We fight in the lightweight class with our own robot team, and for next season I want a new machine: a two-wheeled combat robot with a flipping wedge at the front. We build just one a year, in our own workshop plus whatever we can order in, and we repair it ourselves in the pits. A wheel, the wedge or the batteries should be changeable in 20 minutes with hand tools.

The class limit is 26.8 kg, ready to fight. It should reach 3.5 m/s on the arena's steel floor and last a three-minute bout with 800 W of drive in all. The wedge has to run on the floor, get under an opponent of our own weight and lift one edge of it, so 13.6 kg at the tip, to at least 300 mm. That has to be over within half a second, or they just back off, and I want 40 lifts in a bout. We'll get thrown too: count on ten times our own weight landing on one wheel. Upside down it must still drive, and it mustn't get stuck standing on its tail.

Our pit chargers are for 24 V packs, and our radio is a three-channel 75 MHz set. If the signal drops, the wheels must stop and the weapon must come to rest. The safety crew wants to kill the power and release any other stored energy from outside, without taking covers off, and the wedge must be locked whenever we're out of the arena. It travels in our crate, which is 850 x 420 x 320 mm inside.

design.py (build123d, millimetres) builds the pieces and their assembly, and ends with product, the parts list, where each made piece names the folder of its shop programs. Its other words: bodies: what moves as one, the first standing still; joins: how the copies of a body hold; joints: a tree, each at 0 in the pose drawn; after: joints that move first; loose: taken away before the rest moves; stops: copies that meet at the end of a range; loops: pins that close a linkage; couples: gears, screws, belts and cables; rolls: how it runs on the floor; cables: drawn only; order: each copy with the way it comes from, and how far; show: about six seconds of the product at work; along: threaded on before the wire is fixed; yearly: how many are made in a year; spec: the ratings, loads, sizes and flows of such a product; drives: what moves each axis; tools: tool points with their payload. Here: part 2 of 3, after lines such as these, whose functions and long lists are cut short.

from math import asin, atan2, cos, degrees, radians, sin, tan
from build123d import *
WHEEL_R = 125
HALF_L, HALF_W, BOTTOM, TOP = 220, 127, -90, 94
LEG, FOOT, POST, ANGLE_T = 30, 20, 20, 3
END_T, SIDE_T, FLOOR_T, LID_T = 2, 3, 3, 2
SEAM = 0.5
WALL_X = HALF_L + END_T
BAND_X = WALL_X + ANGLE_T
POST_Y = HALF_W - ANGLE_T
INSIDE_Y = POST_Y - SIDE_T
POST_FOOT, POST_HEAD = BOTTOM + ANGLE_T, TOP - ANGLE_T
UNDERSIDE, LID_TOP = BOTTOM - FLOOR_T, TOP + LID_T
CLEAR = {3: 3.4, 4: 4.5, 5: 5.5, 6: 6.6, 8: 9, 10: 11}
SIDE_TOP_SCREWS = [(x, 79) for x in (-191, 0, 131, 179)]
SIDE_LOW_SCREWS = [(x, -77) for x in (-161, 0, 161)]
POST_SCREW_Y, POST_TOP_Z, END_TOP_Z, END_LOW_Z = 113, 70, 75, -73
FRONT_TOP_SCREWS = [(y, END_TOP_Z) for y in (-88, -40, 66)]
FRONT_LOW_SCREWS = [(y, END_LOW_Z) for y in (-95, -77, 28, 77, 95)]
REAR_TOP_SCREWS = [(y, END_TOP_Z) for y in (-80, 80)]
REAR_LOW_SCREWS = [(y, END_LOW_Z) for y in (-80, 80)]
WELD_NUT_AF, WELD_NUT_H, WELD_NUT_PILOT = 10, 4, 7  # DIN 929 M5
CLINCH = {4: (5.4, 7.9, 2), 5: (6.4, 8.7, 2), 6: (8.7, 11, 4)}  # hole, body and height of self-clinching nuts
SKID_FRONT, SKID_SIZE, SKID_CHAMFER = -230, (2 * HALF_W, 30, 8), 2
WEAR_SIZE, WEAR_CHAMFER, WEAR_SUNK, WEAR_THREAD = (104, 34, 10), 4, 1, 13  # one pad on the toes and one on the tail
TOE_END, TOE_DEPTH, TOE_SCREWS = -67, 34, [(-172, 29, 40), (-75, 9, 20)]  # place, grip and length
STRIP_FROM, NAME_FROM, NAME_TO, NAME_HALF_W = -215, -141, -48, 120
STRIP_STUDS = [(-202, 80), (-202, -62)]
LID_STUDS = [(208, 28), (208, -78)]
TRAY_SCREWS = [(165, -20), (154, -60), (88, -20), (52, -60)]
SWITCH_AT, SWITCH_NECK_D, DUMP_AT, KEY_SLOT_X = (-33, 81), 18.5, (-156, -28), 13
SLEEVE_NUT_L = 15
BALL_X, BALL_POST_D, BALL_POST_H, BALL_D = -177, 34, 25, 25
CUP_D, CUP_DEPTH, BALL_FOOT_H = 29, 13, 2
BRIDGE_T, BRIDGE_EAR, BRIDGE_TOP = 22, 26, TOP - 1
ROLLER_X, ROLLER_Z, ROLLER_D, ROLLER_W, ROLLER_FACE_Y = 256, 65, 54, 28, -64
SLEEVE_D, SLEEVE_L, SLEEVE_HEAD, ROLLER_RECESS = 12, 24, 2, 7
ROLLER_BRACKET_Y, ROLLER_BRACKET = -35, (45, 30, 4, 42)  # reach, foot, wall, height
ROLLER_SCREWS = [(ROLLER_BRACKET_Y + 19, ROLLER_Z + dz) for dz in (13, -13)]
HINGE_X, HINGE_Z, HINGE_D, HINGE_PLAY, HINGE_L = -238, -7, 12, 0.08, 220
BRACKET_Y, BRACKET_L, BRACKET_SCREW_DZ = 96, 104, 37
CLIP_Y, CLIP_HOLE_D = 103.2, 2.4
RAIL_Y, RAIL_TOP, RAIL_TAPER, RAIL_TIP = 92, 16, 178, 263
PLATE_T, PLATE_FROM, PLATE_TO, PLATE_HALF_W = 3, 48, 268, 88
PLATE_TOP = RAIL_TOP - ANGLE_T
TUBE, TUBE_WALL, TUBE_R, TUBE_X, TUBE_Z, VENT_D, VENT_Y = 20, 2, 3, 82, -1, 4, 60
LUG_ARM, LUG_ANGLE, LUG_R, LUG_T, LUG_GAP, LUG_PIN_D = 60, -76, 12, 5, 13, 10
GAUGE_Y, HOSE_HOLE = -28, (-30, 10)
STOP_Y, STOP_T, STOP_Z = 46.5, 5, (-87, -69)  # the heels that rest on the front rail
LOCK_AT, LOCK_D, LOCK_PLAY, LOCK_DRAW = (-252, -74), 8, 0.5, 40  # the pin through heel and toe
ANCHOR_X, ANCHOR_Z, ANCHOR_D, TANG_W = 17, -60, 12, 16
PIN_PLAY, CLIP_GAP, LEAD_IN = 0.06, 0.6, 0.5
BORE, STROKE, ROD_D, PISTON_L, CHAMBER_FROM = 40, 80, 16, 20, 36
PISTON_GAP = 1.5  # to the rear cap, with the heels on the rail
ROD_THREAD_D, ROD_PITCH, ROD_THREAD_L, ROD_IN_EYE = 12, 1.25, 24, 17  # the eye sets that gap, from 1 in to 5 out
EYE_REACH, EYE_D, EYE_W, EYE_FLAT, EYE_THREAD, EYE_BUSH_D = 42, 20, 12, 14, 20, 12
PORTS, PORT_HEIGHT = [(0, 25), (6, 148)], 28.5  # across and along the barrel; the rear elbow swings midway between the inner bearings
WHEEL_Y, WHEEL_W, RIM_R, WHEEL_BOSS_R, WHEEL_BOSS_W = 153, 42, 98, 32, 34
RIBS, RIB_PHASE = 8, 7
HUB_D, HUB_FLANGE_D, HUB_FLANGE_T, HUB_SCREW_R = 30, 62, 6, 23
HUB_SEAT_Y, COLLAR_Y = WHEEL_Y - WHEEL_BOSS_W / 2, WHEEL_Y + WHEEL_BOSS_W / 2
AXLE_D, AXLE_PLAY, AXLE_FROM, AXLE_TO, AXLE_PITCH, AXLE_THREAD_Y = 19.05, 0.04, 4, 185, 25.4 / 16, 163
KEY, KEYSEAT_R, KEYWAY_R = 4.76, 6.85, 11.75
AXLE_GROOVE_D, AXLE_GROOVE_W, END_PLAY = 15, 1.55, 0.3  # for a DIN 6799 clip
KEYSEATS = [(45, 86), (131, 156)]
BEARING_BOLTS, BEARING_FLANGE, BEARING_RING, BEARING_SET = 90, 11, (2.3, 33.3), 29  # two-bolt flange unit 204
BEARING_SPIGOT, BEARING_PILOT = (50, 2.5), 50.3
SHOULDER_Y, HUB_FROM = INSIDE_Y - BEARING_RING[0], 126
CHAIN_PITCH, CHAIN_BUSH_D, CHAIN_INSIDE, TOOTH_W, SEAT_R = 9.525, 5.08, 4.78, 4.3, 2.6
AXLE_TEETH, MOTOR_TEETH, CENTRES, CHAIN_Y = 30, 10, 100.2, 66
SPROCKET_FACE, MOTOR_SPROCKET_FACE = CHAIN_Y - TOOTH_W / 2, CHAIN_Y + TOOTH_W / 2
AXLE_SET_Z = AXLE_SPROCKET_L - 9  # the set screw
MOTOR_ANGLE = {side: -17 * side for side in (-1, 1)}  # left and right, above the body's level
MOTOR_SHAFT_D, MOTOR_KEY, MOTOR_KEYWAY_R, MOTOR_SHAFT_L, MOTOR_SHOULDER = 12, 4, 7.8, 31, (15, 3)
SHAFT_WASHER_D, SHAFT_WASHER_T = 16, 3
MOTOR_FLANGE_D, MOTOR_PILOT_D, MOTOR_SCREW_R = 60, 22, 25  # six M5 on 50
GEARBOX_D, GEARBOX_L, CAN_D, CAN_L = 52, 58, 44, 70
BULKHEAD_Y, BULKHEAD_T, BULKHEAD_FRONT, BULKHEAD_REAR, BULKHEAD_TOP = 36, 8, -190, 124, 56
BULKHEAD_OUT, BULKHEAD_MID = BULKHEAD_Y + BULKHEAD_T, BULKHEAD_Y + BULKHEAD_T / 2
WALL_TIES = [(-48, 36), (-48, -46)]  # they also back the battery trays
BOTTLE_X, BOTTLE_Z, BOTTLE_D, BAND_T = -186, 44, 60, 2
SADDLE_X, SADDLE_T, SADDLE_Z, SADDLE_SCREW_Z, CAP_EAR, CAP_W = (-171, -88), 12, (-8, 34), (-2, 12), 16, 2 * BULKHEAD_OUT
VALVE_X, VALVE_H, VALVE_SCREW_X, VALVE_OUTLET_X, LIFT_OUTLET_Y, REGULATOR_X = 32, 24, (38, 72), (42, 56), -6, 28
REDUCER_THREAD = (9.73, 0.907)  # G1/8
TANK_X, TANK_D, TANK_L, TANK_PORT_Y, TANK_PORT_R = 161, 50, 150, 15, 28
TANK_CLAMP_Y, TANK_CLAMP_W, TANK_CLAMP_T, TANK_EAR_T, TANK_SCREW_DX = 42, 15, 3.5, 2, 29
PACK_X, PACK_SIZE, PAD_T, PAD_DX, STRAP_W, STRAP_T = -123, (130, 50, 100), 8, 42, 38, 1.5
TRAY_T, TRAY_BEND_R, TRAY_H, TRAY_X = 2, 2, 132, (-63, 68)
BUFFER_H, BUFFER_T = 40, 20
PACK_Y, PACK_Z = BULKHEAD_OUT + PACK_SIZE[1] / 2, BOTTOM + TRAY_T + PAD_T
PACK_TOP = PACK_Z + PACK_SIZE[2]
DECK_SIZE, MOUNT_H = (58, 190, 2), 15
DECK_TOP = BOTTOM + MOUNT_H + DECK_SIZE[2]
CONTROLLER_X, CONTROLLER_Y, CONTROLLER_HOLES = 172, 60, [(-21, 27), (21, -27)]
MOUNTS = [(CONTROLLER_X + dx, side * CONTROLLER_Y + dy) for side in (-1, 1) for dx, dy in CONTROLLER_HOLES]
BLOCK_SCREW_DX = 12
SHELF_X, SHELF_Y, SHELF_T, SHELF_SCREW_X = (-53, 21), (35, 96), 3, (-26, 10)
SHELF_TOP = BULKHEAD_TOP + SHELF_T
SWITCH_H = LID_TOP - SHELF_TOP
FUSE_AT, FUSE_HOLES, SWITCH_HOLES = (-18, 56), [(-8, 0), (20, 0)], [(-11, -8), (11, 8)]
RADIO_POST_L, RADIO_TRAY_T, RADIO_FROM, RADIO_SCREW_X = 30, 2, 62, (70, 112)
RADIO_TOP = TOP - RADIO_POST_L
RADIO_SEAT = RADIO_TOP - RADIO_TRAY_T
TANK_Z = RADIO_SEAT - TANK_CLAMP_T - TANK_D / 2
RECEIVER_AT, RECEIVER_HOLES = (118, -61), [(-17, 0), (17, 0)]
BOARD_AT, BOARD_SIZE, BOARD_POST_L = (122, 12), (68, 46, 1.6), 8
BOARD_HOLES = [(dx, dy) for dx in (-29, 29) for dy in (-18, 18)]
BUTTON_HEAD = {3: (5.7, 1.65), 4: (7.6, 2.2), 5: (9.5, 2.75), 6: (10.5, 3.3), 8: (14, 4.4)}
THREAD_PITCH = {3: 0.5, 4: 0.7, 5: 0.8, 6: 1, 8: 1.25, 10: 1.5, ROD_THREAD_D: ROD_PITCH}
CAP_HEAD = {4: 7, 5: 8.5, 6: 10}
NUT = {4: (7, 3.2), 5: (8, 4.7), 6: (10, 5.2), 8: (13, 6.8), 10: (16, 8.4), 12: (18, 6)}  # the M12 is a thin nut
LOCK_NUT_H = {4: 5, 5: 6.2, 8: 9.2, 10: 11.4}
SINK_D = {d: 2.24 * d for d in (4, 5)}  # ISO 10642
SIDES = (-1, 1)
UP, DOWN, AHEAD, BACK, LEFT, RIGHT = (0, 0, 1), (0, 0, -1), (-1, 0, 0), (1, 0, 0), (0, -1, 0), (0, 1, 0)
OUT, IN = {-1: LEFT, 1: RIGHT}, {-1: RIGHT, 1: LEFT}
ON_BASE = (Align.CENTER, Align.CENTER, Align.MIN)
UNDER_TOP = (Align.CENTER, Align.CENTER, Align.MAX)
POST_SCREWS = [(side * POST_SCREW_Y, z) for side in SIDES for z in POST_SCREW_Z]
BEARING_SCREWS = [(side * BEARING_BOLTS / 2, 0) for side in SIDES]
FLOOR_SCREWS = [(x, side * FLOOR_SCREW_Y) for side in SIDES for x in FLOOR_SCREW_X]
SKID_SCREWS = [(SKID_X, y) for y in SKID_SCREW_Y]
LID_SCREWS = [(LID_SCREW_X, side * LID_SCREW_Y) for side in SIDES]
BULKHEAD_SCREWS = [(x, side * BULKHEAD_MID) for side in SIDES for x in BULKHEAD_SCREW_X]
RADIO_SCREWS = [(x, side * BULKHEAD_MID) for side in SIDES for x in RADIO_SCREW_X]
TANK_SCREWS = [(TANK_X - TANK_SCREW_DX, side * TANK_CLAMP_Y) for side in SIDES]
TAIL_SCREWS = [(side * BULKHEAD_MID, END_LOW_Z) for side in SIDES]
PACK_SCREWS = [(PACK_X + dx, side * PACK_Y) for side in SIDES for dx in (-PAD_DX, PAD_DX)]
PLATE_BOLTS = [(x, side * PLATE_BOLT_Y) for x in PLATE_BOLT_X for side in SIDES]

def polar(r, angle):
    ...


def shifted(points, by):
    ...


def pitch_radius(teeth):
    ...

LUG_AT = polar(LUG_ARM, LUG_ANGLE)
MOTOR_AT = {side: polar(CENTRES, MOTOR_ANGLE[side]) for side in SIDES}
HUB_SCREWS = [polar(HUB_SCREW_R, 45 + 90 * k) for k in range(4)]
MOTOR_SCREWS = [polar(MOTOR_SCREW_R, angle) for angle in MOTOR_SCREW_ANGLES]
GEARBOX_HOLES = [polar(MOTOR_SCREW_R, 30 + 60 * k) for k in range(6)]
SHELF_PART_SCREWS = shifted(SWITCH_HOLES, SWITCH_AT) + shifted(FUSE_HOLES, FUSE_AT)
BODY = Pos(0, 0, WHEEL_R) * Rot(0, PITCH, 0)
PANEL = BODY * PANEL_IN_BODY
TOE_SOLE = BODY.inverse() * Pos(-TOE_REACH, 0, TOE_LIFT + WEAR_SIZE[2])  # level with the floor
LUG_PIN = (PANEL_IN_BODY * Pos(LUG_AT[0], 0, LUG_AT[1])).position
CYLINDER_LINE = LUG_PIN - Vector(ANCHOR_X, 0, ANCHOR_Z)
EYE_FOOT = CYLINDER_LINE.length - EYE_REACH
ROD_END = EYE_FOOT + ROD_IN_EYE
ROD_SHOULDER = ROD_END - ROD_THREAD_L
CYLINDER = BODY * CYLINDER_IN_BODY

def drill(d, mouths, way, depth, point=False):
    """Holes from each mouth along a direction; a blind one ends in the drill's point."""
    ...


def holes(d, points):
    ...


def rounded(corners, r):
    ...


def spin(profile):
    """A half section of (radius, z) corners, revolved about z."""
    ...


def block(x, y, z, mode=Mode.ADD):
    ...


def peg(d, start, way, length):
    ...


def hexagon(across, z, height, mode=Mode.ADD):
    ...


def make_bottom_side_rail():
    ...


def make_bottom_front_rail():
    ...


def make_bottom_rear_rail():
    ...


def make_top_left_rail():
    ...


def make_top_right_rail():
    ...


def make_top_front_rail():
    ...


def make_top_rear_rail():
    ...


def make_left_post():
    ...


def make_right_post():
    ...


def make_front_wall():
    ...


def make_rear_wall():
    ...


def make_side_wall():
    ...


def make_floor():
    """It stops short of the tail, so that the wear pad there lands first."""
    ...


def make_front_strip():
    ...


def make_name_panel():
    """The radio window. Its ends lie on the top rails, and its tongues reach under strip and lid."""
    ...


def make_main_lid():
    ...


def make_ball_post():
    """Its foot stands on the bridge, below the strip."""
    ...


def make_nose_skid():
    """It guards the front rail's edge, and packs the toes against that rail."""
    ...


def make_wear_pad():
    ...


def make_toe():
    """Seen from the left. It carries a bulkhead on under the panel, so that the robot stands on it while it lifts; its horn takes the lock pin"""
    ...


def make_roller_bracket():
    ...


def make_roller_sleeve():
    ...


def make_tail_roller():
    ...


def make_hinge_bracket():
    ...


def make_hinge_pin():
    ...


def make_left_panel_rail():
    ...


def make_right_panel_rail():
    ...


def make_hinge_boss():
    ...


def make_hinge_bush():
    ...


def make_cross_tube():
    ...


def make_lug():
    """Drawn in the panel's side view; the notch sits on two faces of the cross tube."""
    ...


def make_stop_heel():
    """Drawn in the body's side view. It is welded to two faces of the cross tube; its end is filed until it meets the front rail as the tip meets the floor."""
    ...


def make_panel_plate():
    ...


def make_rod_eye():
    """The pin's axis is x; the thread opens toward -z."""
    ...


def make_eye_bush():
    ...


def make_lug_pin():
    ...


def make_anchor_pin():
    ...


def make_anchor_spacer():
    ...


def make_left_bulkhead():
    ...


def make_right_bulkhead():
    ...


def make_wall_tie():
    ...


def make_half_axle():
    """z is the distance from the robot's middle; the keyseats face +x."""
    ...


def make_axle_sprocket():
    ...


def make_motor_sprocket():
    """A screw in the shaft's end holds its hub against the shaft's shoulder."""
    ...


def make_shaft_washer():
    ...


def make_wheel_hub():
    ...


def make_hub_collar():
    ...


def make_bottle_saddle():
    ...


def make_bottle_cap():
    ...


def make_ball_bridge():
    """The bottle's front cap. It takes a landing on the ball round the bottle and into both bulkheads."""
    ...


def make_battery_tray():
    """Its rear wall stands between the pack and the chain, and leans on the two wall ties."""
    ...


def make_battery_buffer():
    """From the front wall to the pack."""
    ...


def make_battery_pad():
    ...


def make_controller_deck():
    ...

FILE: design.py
def make_switch_shelf():
    with BuildPart() as shelf:
        with BuildSketch():
            add(rounded([(SHELF_X[0], SHELF_Y[0]), (SHELF_X[1], SHELF_Y[0]), (SHELF_X[1], 66), (-8, SHELF_Y[1]), (SHELF_X[0], SHELF_Y[1])], 3))
            holes(CLEAR[4], SHELF_PART_SCREWS + [(x, BULKHEAD_MID) for x in SHELF_SCREW_X])
        extrude(amount=SHELF_T)
    return shelf.part


def make_radio_tray():
    """It lies on both bulkheads. Its posts steady the lid, and the buffer tank hangs under it."""
    with BuildPart() as tray:
        with BuildSketch():
            add(rounded([(44, -76), (160, -76), (173, -30), (173, 0), (152, 50), (RADIO_FROM, 50), (RADIO_FROM, -44), (44, -52)], 4))
            holes(CLEAR[5], TANK_SCREWS)
            holes(CLEAR[4], TRAY_SCREWS + RADIO_SCREWS)
            holes(CLEAR[3], shifted(BOARD_HOLES, BOARD_AT) + shifted(RECEIVER_HOLES, RECEIVER_AT))
        extrude(amount=RADIO_TRAY_T)
    return tray.part


def make_valve_board():
    with BuildPart() as board:
        with BuildSketch():
            Rectangle(*BOARD_SIZE[:2])
            holes(3.2, BOARD_HOLES)
        extrude(amount=BOARD_SIZE[2])
    return board.part


# ---------------------------------------------------------------- bought units

def make_tyre():
    half = WHEEL_W / 2
    with BuildPart() as tyre:
        with BuildSketch(Plane.XZ) as section:
            with BuildLine():
                Polyline((WHEEL_R - 5, -half + 1), (RIM_R + 6, -half), (RIM_R, -half + 2), (RIM_R, half - 2), (RIM_R + 6, half), (WHEEL_R - 5, half - 1))
                ThreePointArc((WHEEL_R - 5, half - 1), (WHEEL_R, 0), (WHEEL_R - 5, -half + 1))
            make_face()
            fillet(section.vertices().group_by(Axis.X)[-1], 9)
        revolve(axis=Axis.Z)
    return tyre.part


def make_wheel_centre():
    """Moulded: rim, web and boss, with ribs on both faces. Bored for the hub and tapped from the inboard face."""
    rim, boss, bore, inner = WHEEL_W / 2 - 1, WHEEL_BOSS_W / 2, HUB_D / 2, RIM_R - 8
    outer_half = [(bore, boss), (WHEEL_BOSS_R - 1, boss), (WHEEL_BOSS_R + 1, 7), (inner - 3, 7), (inner, rim - 2), (inner + 2, rim), (RIM_R, rim)]
    with BuildPart() as centre:
        spin(outer_half + [(r, -z) for r, z in reversed(outer_half)])
        for k in range(RIBS):
            with BuildSketch(Plane.XZ.rotated((0, 0, RIB_PHASE + k * 360 / RIBS))):
                Polygon((WHEEL_BOSS_R - 2, 4 - boss), (inner + 1, -10), (inner + 1, 10), (WHEEL_BOSS_R - 2, boss - 4), align=None)
            extrude(amount=1.2, both=True)
        drill(6, [(x, y, -boss) for x, y in HUB_SCREWS], UP, 22)
    return centre.part


def make_ball_cup():
    """z = 0 is the underside of its flange."""
    with BuildPart() as cup:
        spin([(0, -35), (4, -35), (4, -CUP_DEPTH + SEAM), (CUP_D / 2 - 0.2, -CUP_DEPTH + SEAM), (CUP_D / 2 - 0.2, 0), (BALL_POST_D / 2, 0),
              (BALL_POST_D / 2, 2.5), (BALL_D / 2 + 1.5, 5), (0, 5)])
        with Locations((0, 0, 2)):
            Sphere(BALL_D / 2, mode=Mode.SUBTRACT)
    return cup.part


def make_ball():
    with BuildPart() as ball:
        Sphere(BALL_D / 2 - 0.02)
    return ball.part


def make_bearing_housing():
    ear, (spigot, depth) = 11.5, BEARING_SPIGOT
    lean = 90 - degrees(asin((30 - ear) / (BEARING_BOLTS / 2)))
    with BuildPart() as housing:
        with BuildSketch():
            quarter = [shifted([polar(ear, lean)], (BEARING_BOLTS / 2, 0))[0], polar(30, lean)]
            half = quarter + [(-x, y) for x, y in reversed(quarter)]
            Polygon(*half, *[(-x, -y) for x, y in half], align=None)
            Circle(30)
            with Locations(*BEARING_SCREWS):
                Circle(ear)
            holes(12, BEARING_SCREWS)
        extrude(amount=BEARING_FLANGE)
        spin([(0, BEARING_FLANGE), (29, BEARING_FLANGE), (28, 23), (26, 25.5), (0, 25.5)])
        spin([(0, -depth), (spigot / 2 - 0.5, -depth), (spigot / 2, 0.5 - depth), (spigot / 2, 0), (0, 0)])
        drill(29.1, [(0, 0, 0)], UP, 25.5)
        drill(42, [(0, 0, -depth)], UP, depth + 7)
        drill(42, [(0, 0, 25.5)], DOWN, 3)
    return housing.part


def make_bearing_ring():
    start, end = BEARING_RING
    with BuildPart() as ring:
        spin([(AXLE_D / 2, start + 1), (AXLE_D / 2 + 1, start), (14.5, start), (14.5, end), (AXLE_D / 2 + 1, end), (AXLE_D / 2, end - 1)])
        drill(6, [(14.5, 0, BEARING_SET)], AHEAD, 14.5)
    return ring.part


def make_gearmotor():
    """The mounting face is z = 0; the motor's two terminals face +x."""
    back = -GEARBOX_L - CAN_L
    with BuildPart() as motor:
        spin([(0, back - 4), (8, back - 4), (8, back), (CAN_D / 2 - 1.5, back), (CAN_D / 2, back + 1.5), (CAN_D / 2, -GEARBOX_L), (GEARBOX_D / 2, -GEARBOX_L),
              (GEARBOX_D / 2, 8 - GEARBOX_L), (GEARBOX_D / 2 - 0.5, 8 - GEARBOX_L), (GEARBOX_D / 2 - 0.5, -12), (MOTOR_FLANGE_D / 2, -12), (MOTOR_FLANGE_D / 2, 0),
              (MOTOR_PILOT_D / 2, 0), (MOTOR_PILOT_D / 2, 2), (0, 2)])
        drill(MOTOR_SHOULDER[0] + 0.05, [(0, 0, 2)], DOWN, 24)
        drill(5, [(x, y, 0) for x, y in GEARBOX_HOLES], DOWN, 11)
        for side in SIDES:
            block((6, 16), sorted((side * 8, side * 14)), (back - 7, back))
        with PolarLocations(CAN_D / 2, 4, 45):  # cooling slots at the brushes
            with Locations((0, 0, back + 12)):
                Box(4, 12, 6, mode=Mode.SUBTRACT)
    return motor.part


def make_gearmotor_shaft():
    r, end, (shoulder, height) = MOTOR_SHAFT_D / 2 - 0.01, MOTOR_SHAFT_L, MOTOR_SHOULDER
    with BuildPart() as shaft:
        spin([(0, -22), (shoulder / 2, -22), (shoulder / 2, height), (r, height), (r, end - 0.5), (r - 0.5, end), (0, end)])
        block((0, MOTOR_KEYWAY_R - 0.2), (0.02 - MOTOR_KEY / 2, MOTOR_KEY / 2 - 0.02), (end - 21, end - 3))
        drill(5, [(0, 0, end)], DOWN, 12.5)
    return shaft.part


def make_chain():
    """The axle is at the origin, and the motor on +x."""
    wrap_big = [polar(pitch_radius(AXLE_TEETH), 180 + k * 360 / AXLE_TEETH) for k in range(-9, 10)]
    wrap_small = shifted([polar(pitch_radius(MOTOR_TEETH), k * 360 / MOTOR_TEETH) for k in range(-2, 3)], (CENTRES, 0))
    straight = lambda a, b: [(a[0] + (b[0] - a[0]) * k / 10, a[1] + (b[1] - a[1]) * k / 10) for k in range(1, 10)]
    pins = wrap_big + straight(wrap_big[-1], wrap_small[0]) + wrap_small + straight(wrap_small[-1], wrap_big[0])
    links = [Location(((a[0] + b[0]) / 2, (a[1] + b[1]) / 2), degrees(atan2(b[1] - a[1], b[0] - a[0]))) for a, b in zip(pins, pins[1:] + pins[:1])]
    with BuildPart() as chain:
        with BuildSketch():
            with Locations(*pins):
                Circle(CHAIN_BUSH_D / 2)
        extrude(amount=CHAIN_INSIDE / 2, both=True)
        for layer, height in enumerate((8.6, 7.4)):  # inner and outer plates
            for side in SIDES:
                with BuildSketch(Plane.XY.offset(side * (CHAIN_INSIDE / 2 + 1.25 * layer))):
                    with Locations(*links[layer::2]):
                        SlotCenterToCenter(CHAIN_PITCH, height)
                extrude(amount=side * 1.25)
    return chain.part


def make_cylinder_barrel():
    """The rear eye's axis is x, the rod leaves along +z, and the elbows stand on +y."""
    front, r = CHAMBER_FROM + PISTON_L + STROKE, BORE / 2 + 2.5
    with BuildPart() as barrel:
        spin([(0, 14), (r, 14), (r, CHAMBER_FROM), (r - 0.7, CHAMBER_FROM), (r - 0.7, front), (r, front), (r, front + 24), (13, front + 24), (13, front + 32), (0, front + 32)])
        with BuildSketch(Plane.YZ):
            Circle(12)
            Rectangle(24, 15, align=(Align.CENTER, Align.MIN))
            holes(ANCHOR_D, [(0, 0)])
        extrude(amount=TANG_W / 2, both=True)
        for across, along in PORTS:
            block((-across - 4.5, -across + 4.5), (18, PORT_HEIGHT + 4.5), (along - 5, along + 5))
        drill(BORE, [(0, 0, CHAMBER_FROM)], UP, PISTON_L + STROKE)
        drill(ROD_D + 0.06, [(0, 0, front)], UP, 32)
    return barrel.part


def make_piston_rod():
    r, rear = BORE / 2 - 0.03, CHAMBER_FROM + PISTON_GAP
    front = rear + PISTON_L
    with BuildPart() as rod:
        spin([(0, rear), (r, rear), (r, front), (ROD_D / 2, front), (ROD_D / 2, ROD_SHOULDER), (ROD_THREAD_D / 2, ROD_SHOULDER), (ROD_THREAD_D / 2, ROD_END), (0, ROD_END)])
        for side in SIDES:  # flats for a 13 mm spanner
            block(sorted((side * 6.5, side * ROD_D)), (-ROD_D, ROD_D), (ROD_SHOULDER - 5, ROD_SHOULDER), Mode.SUBTRACT)
    return rod.part


def make_gas_bottle():
    """z = 0 is its base. The shut-off's spindle, for a 4 mm hex key, stands on +x, as does the inlet of the anti-siphon tube."""
    r, key = BOTTLE_D / 2, KEY_SLOT_X - BOTTLE_X
    with BuildPart() as bottle:
        with BuildSketch(Plane.XZ) as half:
            Polygon((0, 0), (r, 0), (r, 142), (12, 166), (12, key - 13), (0, key - 13), align=None)
            fillet(half.vertices().group_by(Axis.X)[-1], 8)
        revolve(axis=Axis.Z)
        block((-11, 13), (-11, 11), (key - 13, REGULATOR_X - BOTTLE_X))
        peg(8, (13, 0, key), BACK, TOP - BOTTLE_Z - 15)
        with BuildSketch(Plane((TOP - BOTTLE_Z - 2, 0, key), z_dir=AHEAD)):
            RegularPolygon(2, 6, major_radius=False)
        extrude(amount=5, mode=Mode.SUBTRACT)
        drill(16, [(0, 0, REGULATOR_X - BOTTLE_X)], DOWN, 10)
    return bottle.part


def make_bottle_band():
    with BuildPart() as band:
        Cylinder(BOTTLE_D / 2 + BAND_T, SADDLE_T + 4)
        Cylinder(BOTTLE_D / 2, SADDLE_T + 4, mode=Mode.SUBTRACT)
    return band.part


def make_regulator():
    with BuildPart() as regulator:
        spin([(0, -9), (8, -9), (8, 0), (14, 0), (14, 22), (11, 24), (11, 32), (0, 32)])
        peg(11, (0, 0, 10), BACK, 17)  # to the dump valve
        peg(11, (0, 0, 10), AHEAD, 20)  # to the buffer tank
        peg(9, (0, 0, 10), RIGHT, 20)  # relief valve
    return regulator.part


def make_buffer_tank():
    """Both elbows stand on -x, half way up whichever way up the robot is, so that liquid stays in the tank until it has boiled off."""
    r, end = TANK_D / 2, TANK_L / 2
    with BuildPart() as tank:
        Cylinder(r, 2 * end)
        fillet(tank.edges().filter_by(GeomType.CIRCLE), 14)
        for side in SIDES:
            block((-TANK_PORT_R - 5, 2 - r), (-8, 5), (side * TANK_PORT_Y - 5, side * TANK_PORT_Y + 5))
    return tank.part


def make_tank_clamp():
    """Its two ears lie together on +y and reach toward -x."""
    r = TANK_D / 2 + TANK_CLAMP_T
    with BuildPart() as clamp:
        Cylinder(r, TANK_CLAMP_W)
        block((-TANK_SCREW_DX - 7, 0), (r - TANK_EAR_T, r), (-TANK_CLAMP_W / 2, TANK_CLAMP_W / 2))
        Cylinder(TANK_D / 2, TANK_CLAMP_W, mode=Mode.SUBTRACT)
        drill(CLEAR[5], [(-TANK_SCREW_DX, r, 0)], LEFT, TANK_EAR_T)
    return clamp.part


def make_solenoid_valve():
    with BuildPart() as valve:
        block((0, 46), (-15, 15), (0, VALVE_H))
        block((46, 68), (-12, 12), (0, 20))  # coil
        peg(10, (VALVE_OUTLET_X[0] - VALVE_X, LIFT_OUTLET_Y, VALVE_H), UP, 6)
        drill(REDUCER_THREAD[0], [(VALVE_OUTLET_X[1] - VALVE_X, PORTS[1][0], VALVE_H)], DOWN, 9)
        block((18, 32), (15, 26), (7, 17))  # inlet elbow
        block((0, 10), (-26, -15), (2, 10))  # elbow to the gauge
        for x in (20, 36):  # exhausts; the rod side's has a fixed 2.2 mm orifice
            peg(10, (x, -15, 8), LEFT, 9)
        drill(4, [(x - VALVE_X, 0, 0) for x in VALVE_SCREW_X], UP, 9)
    return valve.part


def make_return_reducer():
    """Its swivel outlet looks along -x."""
    outlet = ANCHOR_Z + PORT_HEIGHT - BOTTOM - VALVE_H
    with BuildPart() as reducer:
        hexagon(13, 0, 5)
        Cylinder(REDUCER_THREAD[0] / 2, 6.5, align=UNDER_TOP)
        Cylinder(6.5, outlet + 6, align=ON_BASE)
        peg(10, (0, 0, outlet), AHEAD, 12)
    return reducer.part


def make_dump_valve():
    with BuildPart() as valve:
        spin([(0, -17), (8, -17), (8, 0), (4, 0), (4, 9), (0, 9)])
        hexagon(4, 5, 4, Mode.SUBTRACT)
        peg(8, (0, 0, -8), BACK, 10)
    return valve.part


def make_gauge():
    """Its elbow block lies on x = 0 and reaches toward -x; the dial looks ahead, up and to the left."""
    dial = Plane((-11, 2, 40), z_dir=(-1, -0.5, 0.7))
    with BuildPart() as gauge:
        block((-13, 0), (-6, 6), (-6, 8))
        peg(4, (-11, 0, 8), (0, 2, 32), 27)
        with Locations(dial):
            Cylinder(9.5, 8)
        with Locations(dial.offset(4)):
            Cylinder(8.3, 1.2, mode=Mode.SUBTRACT)
        drill(6, [(0, 0, 0)], AHEAD, 9)
    return gauge.part


def make_grommet():
    with BuildPart() as grommet:
        spin([(2.1, -1.5), (6, -1.5), (6, 0), (4, 0), (4, END_T), (6, END_T), (6, END_T + 1.5), (2.1, END_T + 1.5)])
    return grommet.part


def make_lock_pin():
    """z = 0 is the face under its head; the button on top lets its two balls in, which aren't drawn"""
    r, tip = LOCK_D / 2 - 0.03, BULKHEAD_Y - STOP_Y - STOP_T - 8
    with BuildPart() as pin:
        spin([(0, tip), (r - 1, tip), (r, tip + 1), (r, 0), (6, 0), (6, 12), (10, 14), (10, 19), (3, 19), (3, 23), (0, 23)])
    return pin.part


def make_battery():
    with BuildPart() as pack:
        with BuildSketch():
            RectangleRounded(*PACK_SIZE[:2], 12)
        extrude(amount=PACK_SIZE[2])
        block((44, 59), (-8, 8), (PACK_SIZE[2], PACK_SIZE[2] + 10))  # keyed socket
    return pack.part


def make_battery_strap():
    width, height = PACK_SIZE[1] + BULKHEAD_T, PACK_SIZE[2]
    with BuildPart() as strap:
        with BuildSketch(Plane.YZ):
            RectangleRounded(width + 2 * STRAP_T, height + 2 * STRAP_T, STRAP_T)
            Rectangle(width, height, mode=Mode.SUBTRACT)
        extrude(amount=STRAP_W / 2, both=True)
    return strap.part


def make_controller():
    with BuildPart() as controller:
        with BuildSketch():
            RectangleRounded(56, 70, 3)
        extrude(amount=16)
        block((-20, 20), (-20, 20), (16, 46))
        drill(37, [(0, 0, 46)], DOWN, 8)  # fan
        peg(16, (0, 0, 38), UP, 7)
        for x in (-8, 8):  # supply terminals at one end, motor terminals at the other
            for y in (-28, 28):
                peg(9, (x, y, 16), UP, 4)
        block((22, 27), (-5, 5), (16, 22))  # keyed socket of the signal lead
        drill(4, [(x, y, 0) for x, y in CONTROLLER_HOLES], UP, 10)
    return controller.part


def make_rubber_mount():
    with BuildPart() as mount:
        spin([(0, 6), (2, 6), (2, 0), (7.5, 0), (7.5, MOUNT_H), (2, MOUNT_H), (2, MOUNT_H + 10), (0, MOUNT_H + 10)])
    return mount.part


def make_distribution_block():
    with BuildPart() as posts:
        block((-21, 21), (-14, 14), (0, 22))
        block((-1, 1), (-14, 14), (22, 28))  # barrier between plus and minus
        for side in SIDES:  # breakers
            block((-20, -1), sorted((side * 14, side * 21)), (2, 22))
        drill(4, [(side * BLOCK_SCREW_DX, 0, 0) for side in SIDES], UP, 9)
    return posts.part


def make_master_switch():
    """Its neck stands in the lid, so that a spanner turns its screw from outside."""
    with BuildPart() as switch:
        with BuildSketch():
            RectangleRounded(34, 28, 3)
        extrude(amount=POST_HEAD - SHELF_TOP - SEAM)
        Cylinder(SWITCH_NECK_D / 2, SWITCH_H, align=ON_BASE)
        drill(10, [(0, 0, SWITCH_H)], DOWN, 22)
        drill(4, [(x, y, 0) for x, y in SWITCH_HOLES], UP, 11)
    return switch.part


def make_fuse_holder():
    with BuildPart() as holder:
        block((-30, 30), (-9, 9), (0, 26))
        chamfer(holder.edges().group_by(Axis.Z)[-1], 1.5)
        drill(4, [(x, y, 0) for x, y in FUSE_HOLES], UP, 11)
    return holder.part


def make_receiver():
    with BuildPart() as receiver:
        with BuildSketch():
            RectangleRounded(46, 26, 2)
        extrude(amount=15)
        for side in SIDES:  # keyed sockets of the two drive channels
            block((23, 27), sorted((side * 4, side * 12)), (5, 11))
        block((0, 8), (5, 10), (15, 18))  # and of the weapon channel, which also brings the supply
        drill(3, [(x, y, 0) for x, y in RECEIVER_HOLES], UP, 8)
    return receiver.part


# ---------------------------------------------------------------- standard parts

def make_button_screw(d, length):
    head, height = BUTTON_HEAD[d]
    with BuildPart() as screw:
        with BuildSketch(Plane.XZ):
            with BuildLine():
                Polyline((0.35 * d, height), (0, height), (0, -length), (d / 2, -length), (d / 2, 0), (head / 2, 0), (head / 2, 0.15 * height))
                RadiusArc((head / 2, 0.15 * height), (0.35 * d, height), -d)
            make_face()
        revolve(axis=Axis.Z)
        hexagon(0.58 * d, 0.4 * height, height, Mode.SUBTRACT)
    return screw.part


def make_cap_screw(d, length):
    with BuildPart() as screw:
        spin([(0, -length), (d / 2, -length), (d / 2, 0), (CAP_HEAD[d] / 2, 0), (CAP_HEAD[d] / 2, d), (0, d)])
        hexagon(0.8 * d, d / 2, d, Mode.SUBTRACT)
    return screw.part


def make_sunk_screw(d, length):
    with BuildPart() as screw:
        spin([(0, -length), (d / 2, -length), (d / 2, (d - SINK_D[d]) / 2), (SINK_D[d] / 2, 0), (0, 0)])
        hexagon(0.6 * d, -0.4 * d, d, Mode.SUBTRACT)
    return screw.part


def make_hex_bolt(d, length):
    with BuildPart() as bolt:
        hexagon(NUT[d][0], 0, 0.64 * d)
        Cylinder(d / 2, length, align=UNDER_TOP)
    return bolt.part


def make_set_screw(d, length):
    with BuildPart() as screw:
        spin([(0, -length), (0.38 * d, -length), (d / 2, 0.12 * d - length), (d / 2, 0), (0, 0)])
        hexagon(d / 2, -2, 2, Mode.SUBTRACT)
    return screw.part


def make_nut(d, locking=False):
    across, height = NUT[d]
    with BuildPart() as nut:
        hexagon(across, 0, height)
        if locking:
            Cylinder(0.47 * across, LOCK_NUT_H[d], align=ON_BASE)
        drill(d, [(0, 0, 0)], UP, 2 * d)
    return nut.part


def make_weld_nut():
    with BuildPart() as nut:
        hexagon(WELD_NUT_AF, 0, WELD_NUT_H)
        Cylinder(WELD_NUT_PILOT / 2 - 0.05, 0.8, align=UNDER_TOP)
        drill(5, [(0, 0, WELD_NUT_H)], DOWN, 2 * WELD_NUT_H)
    return nut.part


def make_clinch_nut(d):
    shank, body, height = CLINCH[d]
    with BuildPart() as nut:
        spin([(d / 2, -0.9), (shank / 2, -0.9), (shank / 2, 0), (body / 2, 0), (body / 2, height), (d / 2, height)])
    return nut.part


def make_washer(bore, outside, height):
    with BuildPart() as washer:
        spin([(bore / 2, 0), (outside / 2, 0), (outside / 2, height), (bore / 2, height)])
    return washer.part


def make_standoff(d, across, length):
    with BuildPart() as standoff:
        hexagon(across, 0, length)
        drill(d, [(0, 0, 0)], UP, length)
    return standoff.part


def make_e_clip(groove, outside, thickness):
    """It opens toward +x."""
    with BuildPart() as clip:
        with BuildSketch():
            Circle(outside / 2)
            Circle(groove / 2, mode=Mode.SUBTRACT)
            Rectangle(outside, 0.84 * groove, align=(Align.MIN, Align.CENTER), mode=Mode.SUBTRACT)
        extrude(amount=thickness)
    return clip.part


def make_key(length):
    with BuildPart() as key:
        with BuildSketch():
            SlotOverall(length, KEY - 0.02)
        extrude(amount=KEY)
    return key.part


def make_hitch_clip():
    """The straight leg goes down through the hinge pin at z = 0; the bowed leg springs over it."""
    hug = (HINGE_D - HINGE_PLAY) / 2 + 1
    with BuildPart() as clip:
        with BuildLine(Plane.XZ) as wire:
            Line((0, -12), (0, 14))
            ThreePointArc((0, 14), (hug / 2, 14 + hug / 2), (hug, 14))
            Line((hug, 14), (hug, 0))
            TangentArc((hug, 0), polar(hug, -40), tangent=(0, -1))
        with BuildSketch(Plane.XY.offset(-12)):
            Circle(1)
        sweep(path=wire.line)
    return clip.part


# ---------------------------------------------------------------- placing

def at(x, y, z, way=UP, x_way=None, frame=BODY):
    """A place whose z runs along way."""
    return frame * Location(Plane((x, y, z), x_dir=x_way or (BACK if way[0] == 0 else RIGHT), z_dir=way))


def on_axle(side, y, way=None):
    """A place on a half axle, with x toward the keys."""
    return at(0, side * y, 0, way or OUT[side], UP)


def on_motor(side, y, way=None):
    """A place on a gearmotor's axis, with x away from the axle."""
    along = polar(1, MOTOR_ANGLE[side])
    return at(MOTOR_AT[side][0], side * y, MOTOR_AT[side][1], way or OUT[side], (along[0], 0, along[1]))


def on_panel(x, y, z, way=UP, x_way=None):
    return at(x, y, z, way, x_way, PANEL)


def point(x, y, z, frame=BODY):
    return [round(v, 3) for v in (frame * Pos(x, y, z)).position]


def heading(way, frame=BODY):
    return [round(v, 5) for v in (frame * Pos(way)).position - frame.position]


POST_MID = (POST_HEAD + POST_FOOT) / 2
ROLLER_IN = ROLLER_FACE_Y + ROLLER_W
BOARD_Z = RADIO_TOP + BOARD_POST_L
WEAR_PLACES = [at(0, 0, 0, DOWN, RIGHT, BODY * TOE_SOLE), at(BAND_X, 0, END_LOW_Z, BACK)]
SIDE_SCREWS = [(x, side, z) for side in SIDES for x, z in SIDE_TOP_SCREWS + SIDE_LOW_SCREWS]
BRACKET_SCREWS = [(y, z) for y, z in POST_SCREWS if z != POST_TOP_Z]
# x of the head, x of the nut, y, z
FRONT_SCREWS = ([(-WALL_X, ANGLE_T - HALF_L, *p) for p in FRONT_TOP_SCREWS + POST_SCREWS if p not in BRACKET_SCREWS]
                + [(-BAND_X, -HALF_L, *p) for p in FRONT_LOW_SCREWS])
REAR_SCREWS = [(WALL_X, HALF_L - ANGLE_T, *p) for p in REAR_TOP_SCREWS + POST_SCREWS] + [(BAND_X, HALF_L, *p) for p in REAR_LOW_SCREWS]

if __name__ == "__main__":
    bottom_side_rail, left_post, right_post, side_wall = make_bottom_side_rail(), make_left_post(), make_right_post(), make_side_wall()
    hinge_bracket, hinge_boss, hinge_bush, lug, anchor_spacer = make_hinge_bracket(), make_hinge_boss(), make_hinge_bush(), make_lug(), make_anchor_spacer()
    wall_tie, half_axle, axle_sprocket, motor_sprocket = make_wall_tie(), make_half_axle(), make_axle_sprocket(), make_motor_sprocket()
    wheel_hub, hub_collar, wheel_centre, tyre = make_wheel_hub(), make_hub_collar(), make_wheel_centre(), make_tyre()
    bearing_housing, bearing_ring, gearmotor, gearmotor_shaft = make_bearing_housing(), make_bearing_ring(), make_gearmotor(), make_gearmotor_shaft()
    chain, saddle, band = make_chain(), make_bottle_saddle(), make_bottle_band()
    battery, battery_tray, battery_pad, battery_strap = make_battery(), make_battery_tray(), make_battery_pad(), make_battery_strap()
    controller, rubber_mount, hitch_clip, hinge_washer = make_controller(), make_rubber_mount(), make_hitch_clip(), make_washer(13, 24, 2.5)
    radio_post, board_post, sprocket_key, wheel_key = make_standoff(4, 7, RADIO_POST_L), make_standoff(3, 5.5, BOARD_POST_L), make_key(17), make_key(24)
    button = {size: make_button_screw(*size) for size in [(3, 5), (3, 6), (3, 8), (4, 10), (4, 12), (5, 12), (5, 16), (5, 20), (6, 10), (6, 12), (6, 16), (6, 20), (8, 40)]}
    nut = {d: make_nut(d) for d in (5, 8, ROD_THREAD_D)}
    lock_nut = {d: make_nut(d, locking=True) for d in LOCK_NUT_H}
    grub = {d: make_set_screw(d, length) for d, length in ((5, 8), (6, 6))}
    clinch = {d: make_clinch_nut(d) for d in CLINCH}
    socket = {size: make_cap_screw(*size) for size in [(4, 20), (4, 25), (4, 35), (4, 40), (5, 16), (6, 90)]}
    sunk = {size: make_sunk_screw(*size) for size in [(4, 8), (4, 20), (5, 16), (5, 20)]}
    inner_bolt, outer_bolt, weld_nut, shaft_washer = make_hex_bolt(10, 35), make_hex_bolt(10, 30), make_weld_nut(), make_shaft_washer()
    toe, wear_pad, stop_heel, battery_buffer, tank_clamp, sleeve_nut = make_toe(), make_wear_pad(), make_stop_heel(), make_battery_buffer(), make_tank_clamp(), make_standoff(4, 7, SLEEVE_NUT_L)
    anchor_clip, axle_clip = make_e_clip(9, 18.5, 1.1), make_e_clip(AXLE_GROOVE_D, 29.4, 1.5)
    bearing_places = [(side, y) for side in SIDES for y in (BULKHEAD_Y, INSIDE_Y)]

    assembly = Compound(children=[
        *[at(0, side * HALF_W, BOTTOM, UP, (-side, 0, 0)) * bottom_side_rail for side in SIDES],  # Bottom side rail
        at(-BAND_X, 0, BOTTOM, UP, LEFT) * make_bottom_front_rail(),  # Bottom front rail-1
        at(BAND_X, 0, BOTTOM, UP, RIGHT) * make_bottom_rear_rail(),  # Bottom rear rail-1
        *[at(end * HALF_L, end * POST_Y, POST_MID, IN[end], UP) * left_post for end in SIDES],  # Left post
        *[at(end * HALF_L, -end * POST_Y, POST_MID, OUT[end], DOWN) * right_post for end in SIDES],  # Right post
        at(0, -HALF_W, TOP, DOWN, AHEAD) * make_top_left_rail(),  # Top left rail-1
        at(0, HALF_W, TOP, DOWN, BACK) * make_top_right_rail(),  # Top right rail-1
        at(-HALF_L, 0, TOP, DOWN, RIGHT) * make_top_front_rail(),  # Top front rail-1
        at(HALF_L, 0, TOP, DOWN, LEFT) * make_top_rear_rail(),  # Top rear rail-1
        *[at(x, y, POST_FOOT) * weld_nut for x, y in FLOOR_SCREWS],  # Floor nut
        *[at(x, y, POST_FOOT, UP, RIGHT) * weld_nut for x, y in SKID_SCREWS],  # Skid nut
        *[at(x, y, POST_HEAD, DOWN) * weld_nut for x, y in LID_SCREWS],  # Top rail nut

        *[at(0, y, 0, LEFT) * side_wall for y in (-INSIDE_Y, POST_Y)],  # Side wall
        *[at(x, side * HALF_W, z, OUT[side]) * button[6, 12] for x, side, z in SIDE_SCREWS],  # Side screw

        *[at(x, side * INSIDE_Y, z, IN[side]) * clinch[6] for x, side, z in SIDE_SCREWS],  # Side nut
        at(-WALL_X, 0, 0, BACK) * make_front_wall(),  # Front wall-1
        *[at(head, y, z, AHEAD) * button[6, 10] for head, _, y, z in FRONT_SCREWS],  # Front screw
        *[at(inside, y, z, BACK, UP) * clinch[6] for _, inside, y, z in FRONT_SCREWS],  # Front nut
        at(HALF_L, 0, 0, BACK) * make_rear_wall(),  # Rear wall-1
        *[at(head, y, z, BACK) * button[6, 10] for head, _, y, z in REAR_SCREWS],  # Rear screw
        *[at(inside, y, z, AHEAD, UP) * clinch[6] for _, inside, y, z in REAR_SCREWS],  # Rear nut
        at(0, 0, UNDERSIDE) * make_floor(),  # Floor-1
        *[at(x, y, UNDERSIDE, DOWN) * button[5, 12] for x, y in FLOOR_SCREWS],  # Floor screw
        at(SKID_FRONT + SKID_SIZE[1] / 2, 0, UNDERSIDE, DOWN, RIGHT) * make_nose_skid(),  # Nose skid-1
        *[at(x, y, UNDERSIDE - SKID_SIZE[2], DOWN) * sunk[5, 20] for x, y in SKID_SCREWS],  # Skid screw
        *[at(0, y, 0, LEFT) * toe for y in (-BULKHEAD_Y, BULKHEAD_OUT)],  # Toe
        *[at(x, side * BULKHEAD_MID, UNDERSIDE - grip, DOWN) * socket[4, length] for side in SIDES for x, grip, length in TOE_SCREWS[:1]],  # Front toe screw
        *[at(x, side * BULKHEAD_MID, UNDERSIDE - grip, DOWN) * socket[4, length] for side in SIDES for x, grip, length in TOE_SCREWS[1:]],  # Rear toe screw
        *[place * wear_pad for place in WEAR_PLACES],  # Wear pad
        *[place * Pos(side * BULKHEAD_MID, 0, WEAR_SIZE[2] - WEAR_SUNK) * sunk[4, 20] for place in WEAR_PLACES for side in SIDES],  # Wear pad screw
        *[at(HALF_L, y, z, AHEAD) * clinch[4] for y, z in TAIL_SCREWS],  # Wear pad nut

        at(0, 0, TOP) * make_front_strip(),  # Front strip-1
        at((NAME_FROM + NAME_TO) / 2, 0, TOP) * make_name_panel(),  # Name panel-1
        at(0, 0, TOP) * make_main_lid(),  # Main lid-1
        *[at(x, y, POST_HEAD, DOWN) * button[4, 12] for x, y in STRIP_STUDS],  # Strip stud
        *[at(x, y, POST_HEAD, DOWN) * button[4, 12] for x, y in LID_STUDS],  # Lid stud
        *[at(x, y, LID_TOP) * lock_nut[4] for x, y in STRIP_STUDS],  # Lid nut
        *[at(x, y, LID_TOP) * sleeve_nut for x, y in LID_STUDS],  # Sleeve nut
        *[at(x, y, LID_TOP) * button[5, 12] for x, y in LID_SCREWS],  # Lid screw
        at(BALL_X, 0, BRIDGE_TOP) * make_ball_post(),  # Ball post-1
        at(BALL_X, 0, BRIDGE_TOP + BALL_POST_H) * make_ball_cup(),  # Ball cup-1
        at(BALL_X, 0, BRIDGE_TOP + BALL_POST_H + 2) * make_ball(),  # Ball-1

        at(WALL_X, ROLLER_BRACKET_Y, ROLLER_Z, BACK, DOWN) * make_roller_bracket(),  # Roller bracket-1
        *[at(WALL_X + ROLLER_BRACKET[2], y, z, BACK) * button[5, 12] for y, z in ROLLER_SCREWS],  # Roller bracket screw
        *[at(x, y, z, AHEAD) * clinch[5] for x, (y, z) in zip((HALF_L - ANGLE_T, HALF_L), ROLLER_SCREWS)],  # Roller bracket nut
        at(ROLLER_X, ROLLER_BRACKET_Y, ROLLER_Z, LEFT) * make_roller_sleeve(),  # Roller sleeve-1
        at(ROLLER_X, ROLLER_IN + 0.5, ROLLER_Z, LEFT) * make_tail_roller(),  # Tail roller-1
        at(ROLLER_X, ROLLER_BRACKET_Y - SLEEVE_L, ROLLER_Z, LEFT) * button[8, 40],  # Roller bolt-1
        at(ROLLER_X, ROLLER_BRACKET_Y + ROLLER_BRACKET[2], ROLLER_Z, RIGHT) * lock_nut[8],  # Roller nut-1

        *[at(-WALL_X, side * BRACKET_Y, HINGE_Z, AHEAD, (0, 0, side)) * hinge_bracket for side in SIDES],  # Hinge bracket
        *[at(-WALL_X - ANGLE_T, y, z, AHEAD) * button[6, 16] for y, z in BRACKET_SCREWS],  # Bracket screw
        *[at(ANGLE_T - HALF_L, y, z, BACK, UP) * clinch[6] for y, z in BRACKET_SCREWS],  # Bracket nut
        at(HINGE_X, 0, HINGE_Z, RIGHT, UP) * make_hinge_pin(),  # Hinge pin-1
        *[at(HINGE_X, side * (BRACKET_Y + ANGLE_T), HINGE_Z, OUT[side]) * hinge_washer for side in SIDES],  # Hinge washer
        *[at(HINGE_X, side * CLIP_Y, HINGE_Z, UP, AHEAD) * hitch_clip for side in SIDES],  # Hitch clip
        on_panel(0, RAIL_Y, RAIL_TOP, DOWN, BACK) * make_left_panel_rail(),  # Left panel rail-1
        on_panel(0, -RAIL_Y, RAIL_TOP, DOWN, AHEAD) * make_right_panel_rail(),  # Right panel rail-1
        *[on_panel(0, side * (RAIL_Y - ANGLE_T), 0, IN[side]) * hinge_boss for side in SIDES],  # Hinge boss
        *[on_panel(0, side * RAIL_Y, 0, IN[side]) * hinge_bush for side in SIDES],  # Hinge bush
        on_panel(TUBE_X, 0, TUBE_Z) * make_cross_tube(),  # Cross tube-1
        *[on_panel(0, y, 0, LEFT) * lug for y in (-LUG_GAP / 2, LUG_GAP / 2 + LUG_T)],  # Lug
        *[at(0, y, 0, LEFT) * stop_heel for y in (-STOP_Y, STOP_Y + STOP_T)],  # Stop heel
        at(LOCK_AT[0], -STOP_Y - STOP_T, LOCK_AT[1], LEFT) * make_lock_pin(),  # Lock pin-1
        on_panel(0, 0, PLATE_TOP - PLATE_T) * make_panel_plate(),  # Panel plate-1
        *[on_panel(x, y, PLATE_TOP - PLATE_T, DOWN) * button[5, 20] for x, y in PLATE_BOLTS[:4]],  # Panel bolt
        *[on_panel(x, y, RAIL_TOP) * nut[5] for x, y in PLATE_BOLTS[:4]],  # Panel nut
        *[on_panel(x, y, PLATE_TOP - PLATE_T, DOWN) * button[5, 16] for x, y in PLATE_BOLTS[4:]],  # Tip bolt
        *[on_panel(x, y, RAIL_TOP) * lock_nut[5] for x, y in PLATE_BOLTS[4:]],  # Tip nut
        on_panel(LUG_AT[0], -LUG_GAP / 2 - LUG_T, LUG_AT[1], RIGHT) * make_lug_pin(),  # Lug pin-1
        at(LUG_PIN.X, -LUG_GAP / 2 - LUG_T - CLIP_GAP - 0.02, LUG_PIN.Z, LEFT, UP) * make_e_clip(8, 16, 1),  # Lug clip-1

        CYLINDER * make_cylinder_barrel(),  # Cylinder barrel-1
        CYLINDER * make_piston_rod(),  # Piston rod-1
        at(0, 0, EYE_FOOT, DOWN, frame=CYLINDER) * nut[ROD_THREAD_D],  # Rod lock nut-1
        CYLINDER * Pos(0, 0, CYLINDER_LINE.length) * make_rod_eye(),  # Rod eye-1
        at(-EYE_W / 2, 0, CYLINDER_LINE.length, BACK, frame=CYLINDER) * make_eye_bush(),  # Eye bush-1
        at(ANCHOR_X, 0, ANCHOR_Z, RIGHT) * make_anchor_pin(),  # Anchor pin-1
        *[at(ANCHOR_X, side * (TANG_W / 2 + 0.25), ANCHOR_Z, OUT[side]) * anchor_spacer for side in SIDES],  # Anchor spacer
        *[at(ANCHOR_X, side * (BULKHEAD_OUT + CLIP_GAP + 0.02), ANCHOR_Z, OUT[side], AHEAD) * anchor_clip for side in SIDES],  # Anchor clip
        at(VALVE_X, 0, BOTTOM) * make_solenoid_valve(),  # Solenoid valve-1
        at(VALVE_OUTLET_X[1], PORTS[1][0], BOTTOM + VALVE_H) * make_return_reducer(),  # Return reducer-1
        *[at(x, 0, UNDERSIDE, DOWN) * button[4, 10] for x in VALVE_SCREW_X],  # Valve screw
        *[at(x, 0, 0, BACK) * saddle for x in SADDLE_X],  # Bottle saddle
        *[at(x, side * (BULKHEAD_OUT - 0.2), z, OUT[side]) * sunk[5, 16] for side in SIDES for x in SADDLE_X for z in SADDLE_SCREW_Z],  # Saddle screw
        at(BOTTLE_X, 0, BOTTLE_Z, BACK, UP) * make_gas_bottle(),  # Gas bottle-1
        *[at(x, 0, BOTTLE_Z, BACK) * band for x in SADDLE_X],  # Bottle band
        at(REGULATOR_X, 0, BOTTLE_Z, BACK, UP) * make_regulator(),  # Regulator-1
        at(SADDLE_X[1], 0, BOTTLE_Z, BACK) * make_bottle_cap(),  # Bottle cap-1
        *[at(SADDLE_X[1], side * BULKHEAD_MID, BOTTLE_Z + CAP_EAR) * socket[4, 25] for side in SIDES],  # Cap screw
        at(BALL_X, 0, BOTTLE_Z, BACK) * make_ball_bridge(),  # Ball bridge-1
        *[at(BALL_X, side * BULKHEAD_MID, BOTTLE_Z + BRIDGE_EAR) * socket[4, 35] for side in SIDES],  # Bridge screw
        at(TANK_X, 0, TANK_Z, LEFT) * make_buffer_tank(),  # Buffer tank-1
        *[at(TANK_X, y, TANK_Z, LEFT) * tank_clamp for _, y in TANK_SCREWS],  # Tank clamp
        *[at(x, y, RADIO_TOP) * button[5, 12] for x, y in TANK_SCREWS],  # Tank screw
        *[at(x, y, RADIO_SEAT - TANK_EAR_T, DOWN, RIGHT) * lock_nut[5] for x, y in TANK_SCREWS],  # Tank nut
        at(*DUMP_AT, TOP) * make_dump_valve(),  # Dump valve-1
        at(*DUMP_AT, LID_TOP) * nut[8],  # Dump valve nut-1
        at(-BAND_X, GAUGE_Y, END_LOW_Z) * make_gauge(),  # Gauge-1
        at(-HALF_L, GAUGE_Y, END_LOW_Z, BACK) * button[6, 12],  # Gauge screw-1
        at(-WALL_X, *HOSE_HOLE, BACK) * make_grommet(),  # Grommet-1

        at(0, -BULKHEAD_Y, 0, LEFT) * make_left_bulkhead(),  # Left bulkhead-1
        at(0, BULKHEAD_OUT, 0, LEFT) * make_right_bulkhead(),  # Right bulkhead-1
        *[at(x, y, UNDERSIDE, DOWN) * button[4, 12] for x, y in BULKHEAD_SCREWS],  # Bulkhead screw
        *[at(x, side * BULKHEAD_OUT, z, OUT[side]) * wall_tie for side in SIDES for x, z in WALL_TIES],  # Wall tie
        *[at(x, side * POST_Y, z, OUT[side]) * socket[6, 90] for side in SIDES for x, z in WALL_TIES],  # Tie bolt
        *[at(0, side * y, 0, IN[side]) * bearing_housing for side, y in bearing_places],  # Bearing housing
        *[on_axle(side, y, IN[side]) * bearing_ring for side, y in bearing_places],  # Bearing ring
        *[at(0, side * (y - BEARING_SET), (AXLE_D - AXLE_PLAY) / 2 + 6) * grub[6] for side, y in bearing_places],  # Bearing set screw
        *[at(x, side * BULKHEAD_OUT, z, OUT[side], UP) * inner_bolt for side in SIDES for x, z in BEARING_SCREWS],  # Inner bearing bolt
        *[at(x, side * POST_Y, z, OUT[side]) * outer_bolt for side in SIDES for x, z in BEARING_SCREWS],  # Outer bearing bolt
        *[at(x, side * (y - BEARING_FLANGE), z, IN[side]) * lock_nut[10] for side, y in bearing_places for x, z in BEARING_SCREWS],  # Bearing nut
        *[on_motor(side, BULKHEAD_Y) * gearmotor for side in SIDES],  # Gearmotor
        *[on_motor(side, BULKHEAD_Y) * gearmotor_shaft for side in SIDES],  # Gearmotor shaft
        *[on_motor(side, BULKHEAD_OUT) * Pos(x, y) * socket[5, 16] for side in SIDES for x, y in MOTOR_SCREWS],  # Gearbox screw
        *[on_motor(side, MOTOR_SPROCKET_FACE, IN[side]) * motor_sprocket for side in SIDES],  # Motor sprocket
        *[on_motor(side, MOTOR_SPROCKET_FACE) * shaft_washer for side in SIDES],  # Shaft washer
        *[on_motor(side, MOTOR_SPROCKET_FACE + SHAFT_WASHER_T) * button[5, 12] for side in SIDES],  # Shaft screw
        *[at(0, side * CHAIN_Y, 0, LEFT) * Rot(0, 0, MOTOR_ANGLE[side]) * chain for side in SIDES],  # Chain
        *[on_axle(side, 0) * half_axle for side in SIDES],  # Half axle
        *[on_axle(side, SPROCKET_FACE) * axle_sprocket for side in SIDES],  # Axle sprocket
        *[on_axle(side, SPROCKET_FACE - END_PLAY, IN[side]) * axle_clip for side in SIDES],  # Axle clip
        *[at(0, side * (KEYSEATS[0][1] - 9), KEYSEAT_R, UP, RIGHT) * sprocket_key for side in SIDES],  # Sprocket key
        *[at(0, side * (SPROCKET_FACE + AXLE_SET_Z), KEYSEAT_R + KEY + 8) * grub[5] for side in SIDES],  # Sprocket set screw
        *[at(0, side * sum(KEYSEATS[1]) / 2, KEYSEAT_R, UP, RIGHT) * wheel_key for side in SIDES],  # Wheel key
        *[on_axle(side, HUB_FROM) * wheel_hub for side in SIDES],  # Wheel hub
        *[on_axle(side, WHEEL_Y) * wheel_centre for side in SIDES],  # Wheel centre
        *[on_axle(side, WHEEL_Y) * tyre for side in SIDES],  # Tyre
        *[on_axle(side, HUB_SEAT_Y - HUB_FLANGE_T, IN[side]) * Pos(x, y) * button[6, 20] for side in SIDES for x, y in HUB_SCREWS],  # Hub screw
        *[on_axle(side, COLLAR_Y) * hub_collar for side in SIDES],  # Hub collar

        *[at(PACK_X, side * PACK_Y, BOTTOM) * battery_tray for side in SIDES],  # Battery tray
        *[at(x, y, UNDERSIDE, DOWN) * button[4, 10] for x, y in PACK_SCREWS],  # Tray screw
        *[at(x, y, BOTTOM + TRAY_T) * lock_nut[4] for x, y in PACK_SCREWS],  # Tray nut
        *[at(x, y, BOTTOM + TRAY_T) * battery_pad for x, y in PACK_SCREWS],  # Battery pad
        *[at(-HALF_L, side * PACK_Y + BUFFER_T / 2, (PACK_Z + PACK_TOP) / 2, LEFT) * battery_buffer for side in SIDES],  # Battery buffer
        *[at(PACK_X, side * PACK_Y, PACK_Z) * battery for side in SIDES],  # Battery
        *[at(PACK_X, side * (PACK_Y - BULKHEAD_T / 2), (PACK_Z + PACK_TOP) / 2) * battery_strap for side in SIDES],  # Battery strap
        at(CONTROLLER_X, 0, BOTTOM + MOUNT_H) * make_controller_deck(),  # Controller deck-1
        *[at(CONTROLLER_X, side * CONTROLLER_Y, DECK_TOP) * controller for side in SIDES],  # Speed controller
        *[at(x, y, BOTTOM) * rubber_mount for x, y in MOUNTS],  # Rubber mount
        *[at(x, y, UNDERSIDE, DOWN) * sunk[4, 8] for x, y in MOUNTS],  # Mount screw
        at(CONTROLLER_X, 0, DECK_TOP) * make_distribution_block(),  # Distribution block-1
        *[at(CONTROLLER_X + side * BLOCK_SCREW_DX, 0, BOTTOM + MOUNT_H, DOWN) * button[4, 10] for side in SIDES],  # Block screw
        at(0, 0, BULKHEAD_TOP) * make_switch_shelf(),  # Switch shelf-1
        *[at(x, BULKHEAD_MID, SHELF_TOP) * button[4, 10] for x in SHELF_SCREW_X],  # Shelf screw
        at(*SWITCH_AT, SHELF_TOP) * make_master_switch(),  # Master switch-1
        at(*FUSE_AT, SHELF_TOP) * make_fuse_holder(),  # Fuse holder-1
        *[at(x, y, BULKHEAD_TOP, DOWN) * button[4, 12] for x, y in SHELF_PART_SCREWS],  # Switch mounting screw
        at(*SWITCH_AT, LID_TOP) * make_hex_bolt(10, 20),  # Switch screw-1
        at(0, 0, RADIO_SEAT) * make_radio_tray(),  # Radio tray-1
        *[at(x, y, RADIO_TOP) * button[4, 10] for x, y in RADIO_SCREWS],  # Radio tray screw
        *[at(x, y, RADIO_TOP) * radio_post for x, y in TRAY_SCREWS],  # Radio post
        *[at(x, y, z, way) * button[4, 10] for z, way in ((RADIO_SEAT, DOWN), (LID_TOP, UP)) for x, y in TRAY_SCREWS],  # Radio screw
        at(*RECEIVER_AT, RADIO_TOP) * make_receiver(),  # Receiver-1
        *[at(x, y, RADIO_SEAT, DOWN) * button[3, 8] for x, y in shifted(RECEIVER_HOLES, RECEIVER_AT)],  # Receiver screw
        at(*BOARD_AT, BOARD_Z) * make_valve_board(),  # Valve board-1
        *[at(x, y, RADIO_TOP) * board_post for x, y in shifted(BOARD_HOLES, BOARD_AT)],  # Board post
        *[at(x, y, RADIO_SEAT, DOWN) * button[3, 5] for x, y in shifted(BOARD_HOLES, BOARD_AT)],  # Board post screw
        *[at(x, y, BOARD_Z + BOARD_SIZE[2]) * button[3, 6] for x, y in shifted(BOARD_HOLES, BOARD_AT)],  # Board screw
    ])


# ---------------------------------------------------------------- product

def copies(name, *numbers):
    return [f"{name}-{n}" for n in numbers]


def every(name, count):
    return copies(name, *range(1, count + 1))


def half(name, count, side):
    """The left or the right half of the copies."""
    return every(name, count)[:count // 2] if side < 0 else every(name, count)[count // 2:]


def made(name, material, finish, **more):
    return {name: {"folder": name.lower().replace(" ", "_"), "material": material, "finish": finish, **more}}


def unit(name, bought, finish, material, grams, *threads, **more):
    return {name: {"bought": bought, "finish": finish, "material": material, "grams": grams, **({"threads": list(threads)} if threads else {}), **more}}


def standard(bought, *names, **more):
    return {name: {"bought": bought, **more} for name in names}


def thread(d, start, end, male=False, pitch=None):
    return {"male": male, "d": d, "pitch": pitch or THREAD_PITCH[d], "from": list(start), "to": list(end)}


def tapped(d, points, start, end):
    return [thread(d, (x, y, start), (x, y, end)) for x, y in points]


def put(names, way=None, travel=40, frame=BODY, **more):
    step = {"put": [names] if isinstance(names, str) else names, **more}
    return {**step, "from": heading(way, frame), "travel": travel} if way else step


def steered(names, *moves):
    """Straight moves from the place outward."""
    return put(names, path=[heading(move) for move in moves])
